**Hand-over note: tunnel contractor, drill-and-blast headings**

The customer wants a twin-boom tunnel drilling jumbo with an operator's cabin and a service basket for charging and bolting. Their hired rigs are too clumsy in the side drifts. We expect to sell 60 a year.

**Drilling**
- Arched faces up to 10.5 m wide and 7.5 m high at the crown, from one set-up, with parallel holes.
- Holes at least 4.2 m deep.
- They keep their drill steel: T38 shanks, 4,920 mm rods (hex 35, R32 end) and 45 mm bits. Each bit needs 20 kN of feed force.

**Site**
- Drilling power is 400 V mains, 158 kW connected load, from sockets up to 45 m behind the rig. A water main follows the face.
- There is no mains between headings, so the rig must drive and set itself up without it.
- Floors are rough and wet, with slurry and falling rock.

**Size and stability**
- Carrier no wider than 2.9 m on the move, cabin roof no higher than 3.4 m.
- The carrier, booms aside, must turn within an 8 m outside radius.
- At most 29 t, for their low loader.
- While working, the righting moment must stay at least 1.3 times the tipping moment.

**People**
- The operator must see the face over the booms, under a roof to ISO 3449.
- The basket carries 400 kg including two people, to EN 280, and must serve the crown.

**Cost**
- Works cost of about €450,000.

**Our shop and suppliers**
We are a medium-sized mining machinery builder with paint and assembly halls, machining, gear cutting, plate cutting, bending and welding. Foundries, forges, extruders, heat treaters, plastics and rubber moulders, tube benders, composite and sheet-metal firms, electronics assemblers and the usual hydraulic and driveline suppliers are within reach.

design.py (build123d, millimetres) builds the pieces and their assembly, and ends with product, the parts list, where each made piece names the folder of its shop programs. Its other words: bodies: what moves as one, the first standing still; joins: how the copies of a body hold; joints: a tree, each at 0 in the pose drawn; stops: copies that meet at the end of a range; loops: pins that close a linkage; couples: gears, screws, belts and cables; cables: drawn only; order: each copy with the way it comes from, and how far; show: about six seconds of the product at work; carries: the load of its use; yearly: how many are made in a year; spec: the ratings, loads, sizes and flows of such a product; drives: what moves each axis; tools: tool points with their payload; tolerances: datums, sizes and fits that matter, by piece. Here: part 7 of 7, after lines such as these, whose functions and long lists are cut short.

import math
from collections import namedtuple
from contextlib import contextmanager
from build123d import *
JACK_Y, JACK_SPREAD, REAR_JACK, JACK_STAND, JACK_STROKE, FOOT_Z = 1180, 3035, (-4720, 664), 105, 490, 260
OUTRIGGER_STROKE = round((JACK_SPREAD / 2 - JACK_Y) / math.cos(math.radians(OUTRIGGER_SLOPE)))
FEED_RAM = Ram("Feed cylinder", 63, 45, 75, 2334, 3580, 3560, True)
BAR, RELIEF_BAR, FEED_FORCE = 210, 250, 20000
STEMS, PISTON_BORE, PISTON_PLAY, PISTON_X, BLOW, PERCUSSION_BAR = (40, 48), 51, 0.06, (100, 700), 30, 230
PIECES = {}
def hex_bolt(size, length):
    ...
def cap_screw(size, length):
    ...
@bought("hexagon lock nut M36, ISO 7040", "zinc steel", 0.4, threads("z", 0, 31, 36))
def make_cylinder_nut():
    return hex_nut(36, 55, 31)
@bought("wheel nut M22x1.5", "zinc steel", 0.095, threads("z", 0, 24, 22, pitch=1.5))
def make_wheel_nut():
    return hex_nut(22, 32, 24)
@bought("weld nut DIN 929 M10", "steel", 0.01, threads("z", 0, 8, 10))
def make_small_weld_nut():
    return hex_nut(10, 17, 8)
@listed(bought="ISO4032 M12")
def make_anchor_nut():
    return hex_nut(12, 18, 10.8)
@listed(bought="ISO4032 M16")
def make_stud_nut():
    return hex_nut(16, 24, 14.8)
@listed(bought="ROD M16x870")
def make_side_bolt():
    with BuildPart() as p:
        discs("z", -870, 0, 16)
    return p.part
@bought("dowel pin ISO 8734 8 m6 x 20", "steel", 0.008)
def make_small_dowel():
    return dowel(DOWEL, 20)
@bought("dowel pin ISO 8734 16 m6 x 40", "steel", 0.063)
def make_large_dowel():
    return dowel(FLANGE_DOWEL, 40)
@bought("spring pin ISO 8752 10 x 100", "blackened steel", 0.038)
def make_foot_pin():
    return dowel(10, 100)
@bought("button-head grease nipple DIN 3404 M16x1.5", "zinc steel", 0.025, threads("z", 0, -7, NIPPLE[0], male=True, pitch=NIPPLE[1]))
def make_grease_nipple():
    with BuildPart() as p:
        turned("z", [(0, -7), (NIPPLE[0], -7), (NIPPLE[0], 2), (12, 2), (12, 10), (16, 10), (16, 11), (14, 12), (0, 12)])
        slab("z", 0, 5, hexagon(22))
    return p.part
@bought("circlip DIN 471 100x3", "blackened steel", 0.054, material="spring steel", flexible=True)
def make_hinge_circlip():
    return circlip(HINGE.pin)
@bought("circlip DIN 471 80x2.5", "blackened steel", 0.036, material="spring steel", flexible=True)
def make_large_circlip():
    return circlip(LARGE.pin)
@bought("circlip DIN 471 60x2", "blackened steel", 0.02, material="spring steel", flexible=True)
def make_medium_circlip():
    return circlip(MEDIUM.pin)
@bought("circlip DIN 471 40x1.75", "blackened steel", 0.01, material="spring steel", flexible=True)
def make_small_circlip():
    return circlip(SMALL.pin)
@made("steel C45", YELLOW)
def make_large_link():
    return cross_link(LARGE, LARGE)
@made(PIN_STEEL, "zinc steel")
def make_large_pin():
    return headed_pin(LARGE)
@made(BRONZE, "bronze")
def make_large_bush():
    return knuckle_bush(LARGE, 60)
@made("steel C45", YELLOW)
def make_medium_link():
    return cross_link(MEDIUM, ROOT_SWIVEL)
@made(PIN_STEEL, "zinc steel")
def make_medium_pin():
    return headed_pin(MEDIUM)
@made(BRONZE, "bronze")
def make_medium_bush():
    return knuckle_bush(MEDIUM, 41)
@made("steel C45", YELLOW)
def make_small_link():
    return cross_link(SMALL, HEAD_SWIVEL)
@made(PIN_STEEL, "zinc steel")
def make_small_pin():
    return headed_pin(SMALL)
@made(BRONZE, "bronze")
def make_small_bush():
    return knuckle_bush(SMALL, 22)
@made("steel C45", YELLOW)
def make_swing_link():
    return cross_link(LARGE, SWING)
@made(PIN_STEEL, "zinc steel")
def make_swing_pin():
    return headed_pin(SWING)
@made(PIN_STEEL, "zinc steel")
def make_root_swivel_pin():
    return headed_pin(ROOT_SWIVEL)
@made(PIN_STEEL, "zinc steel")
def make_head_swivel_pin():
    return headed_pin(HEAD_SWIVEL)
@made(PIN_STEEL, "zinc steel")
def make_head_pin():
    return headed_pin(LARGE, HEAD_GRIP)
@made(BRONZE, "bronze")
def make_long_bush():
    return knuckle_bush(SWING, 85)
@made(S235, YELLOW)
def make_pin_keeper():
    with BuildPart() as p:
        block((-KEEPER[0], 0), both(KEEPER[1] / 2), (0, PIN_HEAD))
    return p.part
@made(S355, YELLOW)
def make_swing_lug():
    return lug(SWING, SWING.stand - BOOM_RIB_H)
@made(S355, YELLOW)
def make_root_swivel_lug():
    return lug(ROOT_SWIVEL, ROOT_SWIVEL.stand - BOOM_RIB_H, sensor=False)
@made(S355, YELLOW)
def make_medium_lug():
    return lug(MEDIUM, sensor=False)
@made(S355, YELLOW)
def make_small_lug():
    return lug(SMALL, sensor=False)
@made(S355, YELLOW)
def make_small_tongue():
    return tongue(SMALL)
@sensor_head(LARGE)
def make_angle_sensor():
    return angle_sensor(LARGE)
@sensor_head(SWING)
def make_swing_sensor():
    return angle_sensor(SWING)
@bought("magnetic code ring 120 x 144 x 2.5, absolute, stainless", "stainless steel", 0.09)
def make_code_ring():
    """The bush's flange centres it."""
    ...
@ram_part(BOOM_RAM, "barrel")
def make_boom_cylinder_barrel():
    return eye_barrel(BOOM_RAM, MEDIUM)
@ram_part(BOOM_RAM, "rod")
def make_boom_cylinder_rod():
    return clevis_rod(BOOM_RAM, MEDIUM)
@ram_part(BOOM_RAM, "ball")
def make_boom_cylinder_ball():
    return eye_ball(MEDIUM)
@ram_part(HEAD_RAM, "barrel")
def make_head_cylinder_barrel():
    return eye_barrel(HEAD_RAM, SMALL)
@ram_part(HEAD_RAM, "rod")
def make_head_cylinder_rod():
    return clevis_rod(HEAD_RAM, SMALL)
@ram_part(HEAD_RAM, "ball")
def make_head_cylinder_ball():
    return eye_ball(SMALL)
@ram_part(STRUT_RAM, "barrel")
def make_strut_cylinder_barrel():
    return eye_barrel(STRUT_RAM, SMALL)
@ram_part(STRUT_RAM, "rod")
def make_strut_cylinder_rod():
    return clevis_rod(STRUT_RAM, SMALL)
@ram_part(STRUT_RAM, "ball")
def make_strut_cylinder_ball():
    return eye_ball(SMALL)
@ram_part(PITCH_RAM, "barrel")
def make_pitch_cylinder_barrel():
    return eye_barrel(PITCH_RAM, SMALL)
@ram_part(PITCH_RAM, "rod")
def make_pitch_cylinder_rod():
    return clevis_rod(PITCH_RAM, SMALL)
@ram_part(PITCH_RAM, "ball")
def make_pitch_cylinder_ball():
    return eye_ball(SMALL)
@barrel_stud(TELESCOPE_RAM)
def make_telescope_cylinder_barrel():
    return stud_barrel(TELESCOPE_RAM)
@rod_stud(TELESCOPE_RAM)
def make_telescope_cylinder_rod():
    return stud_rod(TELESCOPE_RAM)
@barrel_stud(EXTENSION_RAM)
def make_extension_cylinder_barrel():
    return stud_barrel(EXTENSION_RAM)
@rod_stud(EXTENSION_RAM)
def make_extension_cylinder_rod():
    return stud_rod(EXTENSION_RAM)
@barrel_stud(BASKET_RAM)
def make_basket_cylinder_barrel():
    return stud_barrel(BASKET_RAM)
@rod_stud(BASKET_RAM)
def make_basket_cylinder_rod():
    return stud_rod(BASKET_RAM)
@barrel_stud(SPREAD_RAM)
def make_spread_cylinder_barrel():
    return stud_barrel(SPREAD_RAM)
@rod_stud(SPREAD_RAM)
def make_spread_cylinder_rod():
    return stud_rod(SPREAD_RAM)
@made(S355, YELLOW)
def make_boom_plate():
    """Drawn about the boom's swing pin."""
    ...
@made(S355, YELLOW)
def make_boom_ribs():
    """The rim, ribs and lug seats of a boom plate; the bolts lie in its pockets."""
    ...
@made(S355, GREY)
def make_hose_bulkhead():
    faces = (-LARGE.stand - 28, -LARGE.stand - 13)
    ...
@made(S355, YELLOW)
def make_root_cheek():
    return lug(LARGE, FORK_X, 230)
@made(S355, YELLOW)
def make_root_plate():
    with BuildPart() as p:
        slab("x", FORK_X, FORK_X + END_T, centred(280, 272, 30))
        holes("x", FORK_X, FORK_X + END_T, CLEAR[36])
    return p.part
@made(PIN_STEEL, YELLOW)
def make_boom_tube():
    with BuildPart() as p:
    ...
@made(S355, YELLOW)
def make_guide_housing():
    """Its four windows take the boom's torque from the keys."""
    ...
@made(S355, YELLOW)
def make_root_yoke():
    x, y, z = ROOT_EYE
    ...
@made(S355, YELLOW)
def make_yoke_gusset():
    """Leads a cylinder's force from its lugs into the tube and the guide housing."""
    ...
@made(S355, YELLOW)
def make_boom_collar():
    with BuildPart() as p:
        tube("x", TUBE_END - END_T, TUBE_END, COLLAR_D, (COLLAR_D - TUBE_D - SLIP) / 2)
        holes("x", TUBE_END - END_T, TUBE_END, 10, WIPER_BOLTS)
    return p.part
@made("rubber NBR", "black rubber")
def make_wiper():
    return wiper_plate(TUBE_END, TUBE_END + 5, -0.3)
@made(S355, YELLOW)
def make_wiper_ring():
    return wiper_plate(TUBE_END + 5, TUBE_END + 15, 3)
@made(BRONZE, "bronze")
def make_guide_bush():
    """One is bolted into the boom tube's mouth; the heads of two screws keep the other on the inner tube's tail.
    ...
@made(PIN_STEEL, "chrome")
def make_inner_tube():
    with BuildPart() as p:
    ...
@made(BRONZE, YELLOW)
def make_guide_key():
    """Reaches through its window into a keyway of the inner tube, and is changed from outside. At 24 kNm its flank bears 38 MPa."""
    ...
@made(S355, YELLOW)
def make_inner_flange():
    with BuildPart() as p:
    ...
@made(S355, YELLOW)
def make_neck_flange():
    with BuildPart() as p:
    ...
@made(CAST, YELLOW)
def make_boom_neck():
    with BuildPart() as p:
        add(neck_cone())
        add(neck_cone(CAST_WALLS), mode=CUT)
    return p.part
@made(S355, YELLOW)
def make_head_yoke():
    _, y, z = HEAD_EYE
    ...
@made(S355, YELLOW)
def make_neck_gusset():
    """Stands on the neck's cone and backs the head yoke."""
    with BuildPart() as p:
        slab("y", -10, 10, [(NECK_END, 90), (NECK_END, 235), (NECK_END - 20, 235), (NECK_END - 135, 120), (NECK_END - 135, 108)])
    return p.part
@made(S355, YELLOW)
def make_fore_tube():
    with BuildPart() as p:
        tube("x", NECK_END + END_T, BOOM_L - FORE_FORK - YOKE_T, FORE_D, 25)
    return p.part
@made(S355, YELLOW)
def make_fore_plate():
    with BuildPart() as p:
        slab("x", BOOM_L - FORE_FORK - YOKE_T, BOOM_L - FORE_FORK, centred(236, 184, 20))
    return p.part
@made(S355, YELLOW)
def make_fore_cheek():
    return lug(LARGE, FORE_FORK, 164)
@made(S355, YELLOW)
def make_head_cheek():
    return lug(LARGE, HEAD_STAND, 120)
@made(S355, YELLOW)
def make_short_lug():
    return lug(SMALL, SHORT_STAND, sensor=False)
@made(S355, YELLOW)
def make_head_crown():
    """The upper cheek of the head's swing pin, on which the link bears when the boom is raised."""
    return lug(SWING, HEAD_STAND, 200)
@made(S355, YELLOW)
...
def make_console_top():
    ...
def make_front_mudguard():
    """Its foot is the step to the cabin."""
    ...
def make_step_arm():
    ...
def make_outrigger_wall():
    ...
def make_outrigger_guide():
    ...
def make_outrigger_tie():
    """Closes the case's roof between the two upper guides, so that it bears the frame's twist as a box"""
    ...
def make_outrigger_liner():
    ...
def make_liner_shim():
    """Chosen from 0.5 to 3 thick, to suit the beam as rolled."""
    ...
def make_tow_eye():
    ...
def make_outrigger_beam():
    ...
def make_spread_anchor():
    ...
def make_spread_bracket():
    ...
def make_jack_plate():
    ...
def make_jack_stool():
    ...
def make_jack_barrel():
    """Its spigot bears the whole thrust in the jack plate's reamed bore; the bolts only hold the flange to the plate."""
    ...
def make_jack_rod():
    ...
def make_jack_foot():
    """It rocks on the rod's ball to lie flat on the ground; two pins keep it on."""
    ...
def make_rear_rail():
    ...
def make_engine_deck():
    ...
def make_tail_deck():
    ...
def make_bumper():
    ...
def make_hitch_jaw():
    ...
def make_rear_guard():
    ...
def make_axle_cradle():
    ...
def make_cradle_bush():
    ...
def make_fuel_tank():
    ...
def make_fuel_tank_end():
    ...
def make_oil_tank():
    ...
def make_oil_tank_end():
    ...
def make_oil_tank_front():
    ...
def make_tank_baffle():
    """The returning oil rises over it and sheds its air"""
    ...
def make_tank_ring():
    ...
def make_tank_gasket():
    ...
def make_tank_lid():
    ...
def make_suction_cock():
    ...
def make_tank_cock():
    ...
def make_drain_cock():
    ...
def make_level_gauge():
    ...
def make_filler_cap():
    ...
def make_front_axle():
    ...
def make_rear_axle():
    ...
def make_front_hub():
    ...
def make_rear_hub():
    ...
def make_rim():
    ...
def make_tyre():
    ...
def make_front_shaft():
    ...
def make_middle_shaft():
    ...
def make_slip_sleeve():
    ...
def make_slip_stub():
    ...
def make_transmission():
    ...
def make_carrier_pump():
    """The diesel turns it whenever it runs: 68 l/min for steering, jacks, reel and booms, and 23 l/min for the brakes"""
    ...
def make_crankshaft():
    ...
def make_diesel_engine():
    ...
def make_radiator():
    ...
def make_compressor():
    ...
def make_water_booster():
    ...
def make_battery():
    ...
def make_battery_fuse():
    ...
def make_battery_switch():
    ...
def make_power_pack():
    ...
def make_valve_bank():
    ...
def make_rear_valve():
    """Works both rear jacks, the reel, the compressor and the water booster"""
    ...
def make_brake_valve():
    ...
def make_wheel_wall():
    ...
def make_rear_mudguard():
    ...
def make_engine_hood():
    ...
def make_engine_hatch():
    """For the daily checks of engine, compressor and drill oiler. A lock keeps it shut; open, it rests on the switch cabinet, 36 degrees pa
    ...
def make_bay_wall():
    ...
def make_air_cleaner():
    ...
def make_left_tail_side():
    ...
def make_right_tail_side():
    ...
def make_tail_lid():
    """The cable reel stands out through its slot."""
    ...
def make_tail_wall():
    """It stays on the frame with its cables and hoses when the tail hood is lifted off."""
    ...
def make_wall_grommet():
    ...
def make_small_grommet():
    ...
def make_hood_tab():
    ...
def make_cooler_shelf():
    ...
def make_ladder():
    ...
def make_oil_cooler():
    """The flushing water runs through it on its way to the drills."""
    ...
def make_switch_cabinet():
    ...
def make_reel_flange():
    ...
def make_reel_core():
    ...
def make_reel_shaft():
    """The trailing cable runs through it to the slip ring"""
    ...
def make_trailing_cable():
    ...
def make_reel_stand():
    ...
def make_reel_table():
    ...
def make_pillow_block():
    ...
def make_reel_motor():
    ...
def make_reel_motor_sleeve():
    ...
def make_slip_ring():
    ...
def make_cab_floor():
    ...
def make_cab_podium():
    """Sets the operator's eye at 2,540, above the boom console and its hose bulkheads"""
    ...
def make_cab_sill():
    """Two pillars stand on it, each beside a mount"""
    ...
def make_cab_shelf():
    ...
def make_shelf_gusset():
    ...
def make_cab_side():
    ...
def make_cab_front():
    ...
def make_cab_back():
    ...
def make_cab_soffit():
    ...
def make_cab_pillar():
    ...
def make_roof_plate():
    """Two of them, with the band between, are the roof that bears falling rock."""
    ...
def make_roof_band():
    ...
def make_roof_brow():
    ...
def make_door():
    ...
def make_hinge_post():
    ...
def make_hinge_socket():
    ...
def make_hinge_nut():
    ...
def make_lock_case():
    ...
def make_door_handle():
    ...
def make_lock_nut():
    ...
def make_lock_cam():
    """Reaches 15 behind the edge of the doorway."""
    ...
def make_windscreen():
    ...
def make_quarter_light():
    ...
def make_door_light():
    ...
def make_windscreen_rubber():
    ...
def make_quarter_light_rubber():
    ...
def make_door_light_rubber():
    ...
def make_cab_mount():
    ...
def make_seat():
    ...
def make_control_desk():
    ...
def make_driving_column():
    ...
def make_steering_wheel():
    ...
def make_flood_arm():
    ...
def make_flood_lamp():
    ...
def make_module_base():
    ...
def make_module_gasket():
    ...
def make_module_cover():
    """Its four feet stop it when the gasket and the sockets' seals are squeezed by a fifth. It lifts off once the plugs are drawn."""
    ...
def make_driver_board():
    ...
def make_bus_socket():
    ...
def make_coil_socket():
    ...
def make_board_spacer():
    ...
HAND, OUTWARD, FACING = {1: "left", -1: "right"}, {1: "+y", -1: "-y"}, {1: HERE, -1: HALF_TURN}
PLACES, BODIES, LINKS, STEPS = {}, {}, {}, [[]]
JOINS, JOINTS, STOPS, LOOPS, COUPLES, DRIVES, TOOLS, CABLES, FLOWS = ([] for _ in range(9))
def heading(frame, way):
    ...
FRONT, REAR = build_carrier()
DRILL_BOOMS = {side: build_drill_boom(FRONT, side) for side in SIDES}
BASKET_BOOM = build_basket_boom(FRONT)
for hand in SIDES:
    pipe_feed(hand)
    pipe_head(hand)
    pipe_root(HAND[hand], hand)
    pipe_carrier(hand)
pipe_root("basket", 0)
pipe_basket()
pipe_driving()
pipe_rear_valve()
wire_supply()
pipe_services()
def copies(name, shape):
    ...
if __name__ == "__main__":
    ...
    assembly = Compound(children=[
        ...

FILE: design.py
        *copies("Post tube", make_post_tube()),  # Post tube
        *copies("Post foot", make_post_foot()),  # Post foot
        *copies("Post bush", make_post_bush()),  # Post bush
        *copies("Pitch lever", make_pitch_lever()),  # Pitch lever
        *copies("Post shaft", make_post_shaft()),  # Post shaft
        *copies("Post cap", make_post_cap()),  # Post cap
        *copies("Holder hub", make_holder_hub()),  # Holder hub
        *copies("Holder web", make_holder_web()),  # Holder web
        *copies("Holder tube", make_holder_tube()),  # Holder tube
        *copies("Holder end", make_holder_end()),  # Holder end
        *copies("Holder nose", make_holder_nose()),  # Holder nose
        *copies("Holder saddle", make_holder_saddle()),  # Holder saddle
        *copies("Pitch bracket", make_pitch_bracket()),  # Pitch bracket
        *copies("Pitch tongue", make_pitch_tongue()),  # Pitch tongue
        *copies("Guard rail", make_guard_rail()),  # Guard rail
        *copies("Valve shelf", make_valve_shelf()),  # Valve shelf
        *copies("Feed valve", make_feed_valve()),  # Feed valve
        *copies("Valve guard", make_valve_guard()),  # Valve guard
        *copies("Feed beam", make_feed_beam()),  # Feed beam
        *copies("Rail cover", make_rail_cover()),  # Rail cover
        *copies("Slide shoe", make_slide_shoe()),  # Slide shoe
        *copies("Slide pad", make_slide_pad()),  # Slide pad
        *copies("Beam end", make_beam_end()),  # Beam end
        *copies("Nose flange", make_nose_flange()),  # Nose flange
        *copies("Nose cheek", make_nose_cheek()),  # Nose cheek
        *copies("Nose web", make_nose_web()),  # Nose web
        *copies("Nose gusset", make_nose_gusset()),  # Nose gusset
        *copies("Pad plate", make_pad_plate()),  # Pad plate
        *copies("Front pad", make_front_pad()),  # Front pad
        *copies("Rod bush", make_rod_bush()),  # Rod bush
        *copies("Bracket foot", make_bracket_foot()),  # Bracket foot
        *copies("Bracket face", make_bracket_face()),  # Bracket face
        *copies("Bracket gusset", make_bracket_gusset()),  # Bracket gusset
        *copies("Anchor foot", make_anchor_foot()),  # Anchor foot
        *copies("Hose anchor", make_hose_anchor()),  # Hose anchor
        *copies("Rope anchor", make_rope_anchor()),  # Rope anchor
        *copies("Rope terminal", make_rope_terminal()),  # Rope terminal
        *copies("Feed cylinder barrel", make_feed_cylinder_barrel()),  # Feed cylinder barrel
        *copies("Feed cylinder rod", make_feed_cylinder_rod()),  # Feed cylinder rod
        *copies("Sheave inner ring", make_sheave_inner_ring()),  # Sheave inner ring
        *copies("Sheave outer ring", make_sheave_outer_ring()),  # Sheave outer ring
        *copies("Rope sheave", make_rope_sheave()),  # Rope sheave
        *copies("Drum saddle", make_drum_saddle()),  # Drum saddle
        *copies("Drum axle", make_drum_axle()),  # Drum axle
        *copies("Hose drum", make_hose_drum()),  # Hose drum
        *copies("Support saddle", make_support_saddle()),  # Support saddle
        *copies("Rod support", make_rod_support()),  # Rod support
        *copies("Cradle", make_cradle()),  # Cradle
        *copies("Rope clamp", make_rope_clamp()),  # Rope clamp
        *copies("Back head", make_back_head()),  # Back head
        *copies("Breather", make_breather()),  # Breather
        *copies("Percussion valve", make_percussion_valve()),  # Percussion valve
        *copies("Hollow bolt", make_hollow_bolt()),  # Hollow bolt
        *copies("Percussion cylinder", make_percussion_cylinder()),  # Percussion cylinder
        *copies("Rear piston guide", make_rear_piston_guide()),  # Rear piston guide
        *copies("Front piston guide", make_front_piston_guide()),  # Front piston guide
        *copies("Rear guide seal", make_rear_guide_seal()),  # Rear guide seal
        *copies("Front guide seal", make_front_guide_seal()),  # Front guide seal
        *copies("Damper stem seal", make_damper_stem_seal()),  # Damper stem seal
        *copies("Damper collar seal", make_damper_collar_seal()),  # Damper collar seal
        *copies("Flushing seal", make_flushing_seal()),  # Flushing seal
        *copies("Impact piston", make_impact_piston()),  # Impact piston
        *copies("Damper housing", make_damper_housing()),  # Damper housing

        *copies("Damper liner", make_damper_liner()),  # Damper liner
        *copies("Damper piston", make_damper_piston()),  # Damper piston
        *copies("Gear housing", make_gear_housing()),  # Gear housing
        *copies("Gear cover", make_gear_cover()),  # Gear cover
        *copies("Chuck bush", make_chuck_bush()),  # Chuck bush
        *copies("Driver gear", make_driver_gear()),  # Driver gear
        *copies("Pinion", make_pinion()),  # Pinion
        *copies("Flushing head", make_flushing_head()),  # Flushing head
        *copies("Stop ring", make_stop_ring()),  # Stop ring
        *copies("Seal retainer", make_seal_retainer()),  # Seal retainer
        *copies("Rotation motor", make_rotation_motor()),  # Rotation motor
        *copies("Rotation shaft", make_rotation_shaft()),  # Rotation shaft
        *copies("Accumulator", make_accumulator()),  # Accumulator
        *copies("Shank", make_shank()),  # Shank
        *copies("Coupling", make_coupling()),  # Coupling
        *copies("Drill rod", make_drill_rod()),  # Drill rod
        *copies("Drill bit", make_drill_bit()),  # Drill bit
        *copies("Outer box", make_outer_box()),  # Outer box
        *copies("Box root", make_box_root()),  # Box root
        *copies("Box yoke", make_box_yoke()),  # Box yoke
        *copies("Box gusset", make_box_gusset()),  # Box gusset
        *copies("Box collar", make_box_collar()),  # Box collar
        *copies("Box pad", make_box_pad()),  # Box pad
        *copies("Pad shim", make_pad_shim()),  # Pad shim
        *copies("Pad keeper", make_pad_keeper()),  # Pad keeper
        *copies("Inner box", make_inner_box()),  # Inner box
        *copies("Box tail", make_box_tail()),  # Box tail
        *copies("Box head", make_box_head()),  # Box head
        *copies("Basket cheek", make_basket_cheek()),  # Basket cheek
        *copies("Basket column", make_basket_column()),  # Basket column
        *copies("Basket tongue", make_basket_tongue()),  # Basket tongue
        *copies("Floor beam", make_floor_beam()),  # Floor beam
        *copies("Basket floor", make_basket_floor()),  # Basket floor
        *copies("Basket post", make_basket_post()),  # Basket post
        *copies("Long rail", make_long_rail()),  # Long rail
        *copies("Side rail", make_side_rail()),  # Side rail
        *copies("Rail stub", make_rail_stub()),  # Rail stub
        *copies("Long top rail", make_long_top_rail()),  # Long top rail
        *copies("Corner top rail", make_corner_top_rail()),  # Corner top rail
        *copies("Side top rail", make_side_top_rail()),  # Side top rail
        *copies("Corner rail", make_corner_rail()),  # Corner rail
        *copies("Kick board", make_kick_board()),  # Kick board
        *copies("Harness eye", make_harness_eye()),  # Harness eye
        *copies("Gate bar", make_gate_bar()),  # Gate bar
        *copies("Gate stop", make_gate_stop()),  # Gate stop
        *copies("Gate hinge pin", make_gate_hinge_pin()),  # Gate hinge pin
        *copies("Gate hinge socket", make_gate_hinge_socket()),  # Gate hinge socket
        *copies("Gate latch case", make_gate_latch_case()),  # Gate latch case
        *copies("Gate latch plunger", make_gate_latch_plunger()),  # Gate latch plunger
        *copies("Control hood", make_control_hood()),  # Control hood
        *copies("Basket station", make_basket_station()),  # Basket station
        *copies("Inclinometer", make_inclinometer()),  # Inclinometer
        *copies("Lamp tab", make_lamp_tab()),  # Lamp tab
        *copies("Work lamp", make_work_lamp()),  # Work lamp
        *copies("Basket lamp", make_basket_lamp()),  # Basket lamp
        *copies("Front rail", make_front_rail()),  # Front rail
        *copies("Hinge wall", make_hinge_wall()),  # Hinge wall
        *copies("Frame wall", make_frame_wall()),  # Frame wall
        *copies("Frame rib", make_frame_rib()),  # Frame rib
        *copies("Hinge web", make_hinge_web()),  # Hinge web
        *copies("Steering stop", make_steering_stop()),  # Steering stop
        *copies("Hinge cheek", make_hinge_cheek()),  # Hinge cheek
        *copies("Hinge tongue", make_hinge_tongue()),  # Hinge tongue
        *copies("Hinge race", make_hinge_race()),  # Hinge race
        *copies("Hinge ball", make_hinge_ball()),  # Hinge ball
        *copies("Hinge pin", make_hinge_pin()),  # Hinge pin
        *copies("Steering tongue", make_steering_tongue()),  # Steering tongue
        *copies("Cab deck", make_cab_deck()),  # Cab deck
        *copies("Front deck", make_front_deck()),  # Front deck
        *copies("Axle seat", make_axle_seat()),  # Axle seat
        *copies("Console face", make_console_face()),  # Console face
        *copies("Console rib", make_console_rib()),  # Console rib
        *copies("Console doubler", make_console_doubler()),  # Console doubler
        *copies("Console tube", make_console_tube()),  # Console tube
        *copies("Console cap", make_console_cap()),  # Console cap
        *copies("Console top", make_console_top()),  # Console top
        *copies("Front mudguard", make_front_mudguard()),  # Front mudguard
        *copies("Step arm", make_step_arm()),  # Step arm
        *copies("Outrigger wall", make_outrigger_wall()),  # Outrigger wall
        *copies("Outrigger guide", make_outrigger_guide()),  # Outrigger guide
        *copies("Outrigger tie", make_outrigger_tie()),  # Outrigger tie
        *copies("Outrigger liner", make_outrigger_liner()),  # Outrigger liner
        *copies("Liner shim", make_liner_shim()),  # Liner shim
        *copies("Tow eye", make_tow_eye()),  # Tow eye
        *copies("Outrigger beam", make_outrigger_beam()),  # Outrigger beam
        *copies("Spread anchor", make_spread_anchor()),  # Spread anchor
        *copies("Spread bracket", make_spread_bracket()),  # Spread bracket
        *copies("Jack plate", make_jack_plate()),  # Jack plate
        *copies("Jack stool", make_jack_stool()),  # Jack stool
        *copies("Jack barrel", make_jack_barrel()),  # Jack barrel
        *copies("Jack rod", make_jack_rod()),  # Jack rod
        *copies("Jack foot", make_jack_foot()),  # Jack foot
        *copies("Rear rail", make_rear_rail()),  # Rear rail
        *copies("Engine deck", make_engine_deck()),  # Engine deck
        *copies("Tail deck", make_tail_deck()),  # Tail deck
        *copies("Bumper", make_bumper()),  # Bumper
        *copies("Hitch jaw", make_hitch_jaw()),  # Hitch jaw
        *copies("Rear guard", make_rear_guard()),  # Rear guard
        *copies("Axle cradle", make_axle_cradle()),  # Axle cradle
        *copies("Cradle bush", make_cradle_bush()),  # Cradle bush
        *copies("Fuel tank", make_fuel_tank()),  # Fuel tank
        *copies("Fuel tank end", make_fuel_tank_end()),  # Fuel tank end
        *copies("Oil tank", make_oil_tank()),  # Oil tank
        *copies("Oil tank end", make_oil_tank_end()),  # Oil tank end
        *copies("Oil tank front", make_oil_tank_front()),  # Oil tank front
        *copies("Tank baffle", make_tank_baffle()),  # Tank baffle
        *copies("Tank ring", make_tank_ring()),  # Tank ring
        *copies("Tank gasket", make_tank_gasket()),  # Tank gasket
        *copies("Tank lid", make_tank_lid()),  # Tank lid
        *copies("Suction cock", make_suction_cock()),  # Suction cock
        *copies("Tank cock", make_tank_cock()),  # Tank cock
        *copies("Drain cock", make_drain_cock()),  # Drain cock
        *copies("Level gauge", make_level_gauge()),  # Level gauge
        *copies("Filler cap", make_filler_cap()),  # Filler cap
        *copies("Front axle", make_front_axle()),  # Front axle
        *copies("Rear axle", make_rear_axle()),  # Rear axle
        *copies("Front hub", make_front_hub()),  # Front hub
        *copies("Rear hub", make_rear_hub()),  # Rear hub
        *copies("Rim", make_rim()),  # Rim
        *copies("Tyre", make_tyre()),  # Tyre
        *copies("Front shaft", make_front_shaft()),  # Front shaft
        *copies("Middle shaft", make_middle_shaft()),  # Middle shaft
        *copies("Slip sleeve", make_slip_sleeve()),  # Slip sleeve
        *copies("Slip stub", make_slip_stub()),  # Slip stub
        *copies("Transmission", make_transmission()),  # Transmission
        *copies("Carrier pump", make_carrier_pump()),  # Carrier pump
        *copies("Crankshaft", make_crankshaft()),  # Crankshaft
        *copies("Diesel engine", make_diesel_engine()),  # Diesel engine
        *copies("Radiator", make_radiator()),  # Radiator
        *copies("Compressor", make_compressor()),  # Compressor
        *copies("Water booster", make_water_booster()),  # Water booster
        *copies("Battery", make_battery()),  # Battery
        *copies("Battery fuse", make_battery_fuse()),  # Battery fuse
        *copies("Battery switch", make_battery_switch()),  # Battery switch
        *copies("Power pack", make_power_pack()),  # Power pack
        *copies("Valve bank", make_valve_bank()),  # Valve bank
        *copies("Rear valve", make_rear_valve()),  # Rear valve
        *copies("Brake valve", make_brake_valve()),  # Brake valve
        *copies("Wheel wall", make_wheel_wall()),  # Wheel wall
        *copies("Rear mudguard", make_rear_mudguard()),  # Rear mudguard
        *copies("Engine hood", make_engine_hood()),  # Engine hood
        *copies("Engine hatch", make_engine_hatch()),  # Engine hatch
        *copies("Bay wall", make_bay_wall()),  # Bay wall
        *copies("Air cleaner", make_air_cleaner()),  # Air cleaner
        *copies("Left tail side", make_left_tail_side()),  # Left tail side
        *copies("Right tail side", make_right_tail_side()),  # Right tail side
        *copies("Tail lid", make_tail_lid()),  # Tail lid
        *copies("Tail wall", make_tail_wall()),  # Tail wall
        *copies("Wall grommet", make_wall_grommet()),  # Wall grommet
        *copies("Small grommet", make_small_grommet()),  # Small grommet
        *copies("Hood tab", make_hood_tab()),  # Hood tab
        *copies("Cooler shelf", make_cooler_shelf()),  # Cooler shelf
        *copies("Ladder", make_ladder()),  # Ladder
        *copies("Oil cooler", make_oil_cooler()),  # Oil cooler
        *copies("Switch cabinet", make_switch_cabinet()),  # Switch cabinet
        *copies("Reel flange", make_reel_flange()),  # Reel flange
        *copies("Reel core", make_reel_core()),  # Reel core
        *copies("Reel shaft", make_reel_shaft()),  # Reel shaft
        *copies("Trailing cable", make_trailing_cable()),  # Trailing cable
        *copies("Reel stand", make_reel_stand()),  # Reel stand
        *copies("Reel table", make_reel_table()),  # Reel table
        *copies("Pillow block", make_pillow_block()),  # Pillow block
        *copies("Reel motor", make_reel_motor()),  # Reel motor
        *copies("Reel motor sleeve", make_reel_motor_sleeve()),  # Reel motor sleeve
        *copies("Slip ring", make_slip_ring()),  # Slip ring
        *copies("Cab floor", make_cab_floor()),  # Cab floor
        *copies("Cab podium", make_cab_podium()),  # Cab podium
        *copies("Cab sill", make_cab_sill()),  # Cab sill
        *copies("Cab shelf", make_cab_shelf()),  # Cab shelf
        *copies("Shelf gusset", make_shelf_gusset()),  # Shelf gusset
        *copies("Cab side", make_cab_side()),  # Cab side
        *copies("Cab front", make_cab_front()),  # Cab front
        *copies("Cab back", make_cab_back()),  # Cab back
        *copies("Cab soffit", make_cab_soffit()),  # Cab soffit
        *copies("Cab pillar", make_cab_pillar()),  # Cab pillar
        *copies("Roof plate", make_roof_plate()),  # Roof plate
        *copies("Roof band", make_roof_band()),  # Roof band
        *copies("Roof brow", make_roof_brow()),  # Roof brow
        *copies("Door", make_door()),  # Door
        *copies("Hinge post", make_hinge_post()),  # Hinge post
        *copies("Hinge socket", make_hinge_socket()),  # Hinge socket
        *copies("Hinge nut", make_hinge_nut()),  # Hinge nut
        *copies("Lock case", make_lock_case()),  # Lock case
        *copies("Door handle", make_door_handle()),  # Door handle
        *copies("Lock nut", make_lock_nut()),  # Lock nut
        *copies("Lock cam", make_lock_cam()),  # Lock cam
        *copies("Windscreen", make_windscreen()),  # Windscreen
        *copies("Quarter light", make_quarter_light()),  # Quarter light
        *copies("Door light", make_door_light()),  # Door light
        *copies("Windscreen rubber", make_windscreen_rubber()),  # Windscreen rubber
        *copies("Quarter light rubber", make_quarter_light_rubber()),  # Quarter light rubber
        *copies("Door light rubber", make_door_light_rubber()),  # Door light rubber
        *copies("Cab mount", make_cab_mount()),  # Cab mount
        *copies("Seat", make_seat()),  # Seat
        *copies("Control desk", make_control_desk()),  # Control desk
        *copies("Driving column", make_driving_column()),  # Driving column
        *copies("Steering wheel", make_steering_wheel()),  # Steering wheel
        *copies("Flood arm", make_flood_arm()),  # Flood arm
        *copies("Flood lamp", make_flood_lamp()),  # Flood lamp
        *copies("Module base", make_module_base()),  # Module base
        *copies("Module gasket", make_module_gasket()),  # Module gasket
        *copies("Module cover", make_module_cover()),  # Module cover
        *copies("Driver board", make_driver_board()),  # Driver board
        *copies("Bus socket", make_bus_socket()),  # Bus socket
        *copies("Coil socket", make_coil_socket()),  # Coil socket
        *copies("Board spacer", make_board_spacer()),  # Board spacer
        *copies("Bolt M10x16", hex_bolt(10, 16)),  # Bolt M10x16
        *copies("Bolt M24x65", hex_bolt(24, 65)),  # Bolt M24x65
        *copies("Bolt M12x30", hex_bolt(12, 30)),  # Bolt M12x30
        *copies("Bolt M20x45", hex_bolt(20, 45)),  # Bolt M20x45
        *copies("Bolt M10x25", hex_bolt(10, 25)),  # Bolt M10x25
        *copies("Bolt M8x20", hex_bolt(8, 20)),  # Bolt M8x20
        *copies("Bolt M24x80", hex_bolt(24, 80)),  # Bolt M24x80
        *copies("Bolt M20x40", hex_bolt(20, 40)),  # Bolt M20x40
        *copies("Cap screw M12x35", cap_screw(12, 35)),  # Cap screw M12x35
        *copies("Bolt M12x25", hex_bolt(12, 25)),  # Bolt M12x25
        *copies("Bolt M20x50", hex_bolt(20, 50)),  # Bolt M20x50
        *copies("Bolt M6x10", hex_bolt(6, 10)),  # Bolt M6x10
        *copies("Bolt M12x20", hex_bolt(12, 20)),  # Bolt M12x20
        *copies("Bolt M10x20", hex_bolt(10, 20)),  # Bolt M10x20
        *copies("Bolt M12x35", hex_bolt(12, 35)),  # Bolt M12x35
        *copies("Cap screw M3x16", cap_screw(3, 16)),  # Cap screw M3x16
        *copies("Cap screw M5x40", cap_screw(5, 40)),  # Cap screw M5x40
        *copies("Bolt M16x40", hex_bolt(16, 40)),  # Bolt M16x40
        *copies("Bolt M16x80", hex_bolt(16, 80)),  # Bolt M16x80
        *copies("Cap screw M10x20", cap_screw(10, 20)),  # Cap screw M10x20
        *copies("Bolt M10x30", hex_bolt(10, 30)),  # Bolt M10x30
        *copies("Cap screw M20x55", cap_screw(20, 55)),  # Cap screw M20x55
        *copies("Cap screw M16x55", cap_screw(16, 55)),  # Cap screw M16x55
        *copies("Cap screw M20x50", cap_screw(20, 50)),  # Cap screw M20x50
        *copies("Bolt M16x50", hex_bolt(16, 50)),  # Bolt M16x50
        *copies("Bolt M12x45", hex_bolt(12, 45)),  # Bolt M12x45
        *copies("Bolt M8x35", hex_bolt(8, 35)),  # Bolt M8x35
        *copies("Cap screw M20x280", cap_screw(20, 280)),  # Cap screw M20x280
        *copies("Cap screw M6x25", cap_screw(6, 25)),  # Cap screw M6x25
        *copies("Cap screw M10x70", cap_screw(10, 70)),  # Cap screw M10x70
        *copies("Bolt M16x35", hex_bolt(16, 35)),  # Bolt M16x35
        *copies("Bolt M12x40", hex_bolt(12, 40)),  # Bolt M12x40
    ])


def on_both(**moves):
    return {f"{hand} {joint.replace('_', ' ')}": value for hand in HAND.values() for joint, value in moves.items()}


product = {
    "name": "Twin-boom tunnel drilling jumbo with service basket",
    "yearly": 60,

    "pieces": PIECES,
    "bodies": BODIES,
    "joins": JOINS,
    "joints": JOINTS,
    "stops": STOPS,
    "loops": LOOPS,
    "couples": COUPLES,
    "drives": DRIVES,
    "tools": TOOLS,
    # Each pair is bolted up first, and its dowel holes are reamed through the second piece into the first
    "tolerances": {"together": [["Inner flange", "Neck flange"], ["Gear housing", "Gear cover"], ["Percussion cylinder", "Back head"]]},
    # 400 V, 158 kW, 285 A: trailing cable - reel - slip ring - switch cabinet - a star-delta starter and a 135 A four-core cable for each power pack.
    # 230 V, 9 A: the cabinet's transformer - control cable - desk - a three-core lead to each flood lamp.
    # 24 V, 40 A: two batteries in series, each with its fuse, charged by alternator or cabinet - battery switch - starter, and cabinet - rear valve, and control cable - desk - work lamps and valve drivers.
    # The desk feeds each valve driver by a fused lead of its own, 6.8 A at most on a 7 A socket, with 30 mA for each sensor's second channel; the links from the middle driver to the outer ones carry only CAN.
    # Bus leads carry 24 V, CAN and the stop circuit: each driver - swing, lift and telescope sensors;
    # outer drivers - tilt, head swing and rollover sensors, and feed valve - pitch, extension and feed stroke sensors; middle driver - basket station - inclinometer.
    # The control cable also reaches the transmission's shift valve and the engine's governor, and the rear valve reads the oil level.
    # Earth: the trailing cable's fourth core - cabinet - stud on the engine deck - strap over the steering hinge - stud under the cabin.
    # Each valve driver regulates the 0.8 A coils of its valve bank. The banks, the rear valve and the two feed valves feed the cylinders and motors.
    # Oil: on mains from both power packs; on diesel from the carrier pump, first to steering and brakes, and what is left to the banks and the rear valve.
    # Returns: the banks through both coolers and their filters to the tank; the brake valve and the rear valve each by a tank line of its own.
    # Water: the tunnel's main - booster - right cooler - left cooler - banks - the drills' flushing heads.
    # The stop buttons on desk, basket station and cabinet lie in series: they drop both starters and the coils' 24 V, and the load-holding valves shut.
    "cables": CABLES,
    "order": STEPS[0],
    "show": [
        {"move": {**on_both(outrigger=OUTRIGGER_STROKE, front_jack=FOOT_Z - 85, rear_jack=FOOT_Z), "basket telescope": 1800}, "seconds": 0.8},
        {"move": on_both(telescope=1000, feed_extension=600), "seconds": 1},
        {"move": on_both(feed_cylinder=FEED_RAM.stroke, rotation=1440, percussion=BLOW), "seconds": 2, "steady": True},
        {"move": on_both(feed_cylinder=0, percussion=0, feed_extension=0), "seconds": 0.8},
        {"move": {"basket swing": 10, "basket lift": 20, "basket levelling": -20, "right swing": -8, "right lift": -6, "right rollover": 25,
                  "left swing": 30, "left head swing": -30, "left lift": 14, "left head tilt": -16, "left rollover": -25, "left feed pitch": 4}, "seconds": 2},
    ],
    "carries": [{"on": ["Basket floor-1"], "newtons": 4000}] + [
        {"on": [f"Drill bit-{number}"], "newtons": FEED_FORCE, "way": heading(LINKS[hand + " drill travel link"].frame, "-x")} for number, hand in enumerate(HAND.values(), 1)],
    "spec": {"grams": 26_000_000, "volts": 400, "watts": 158_000, "flows": FLOWS},
}
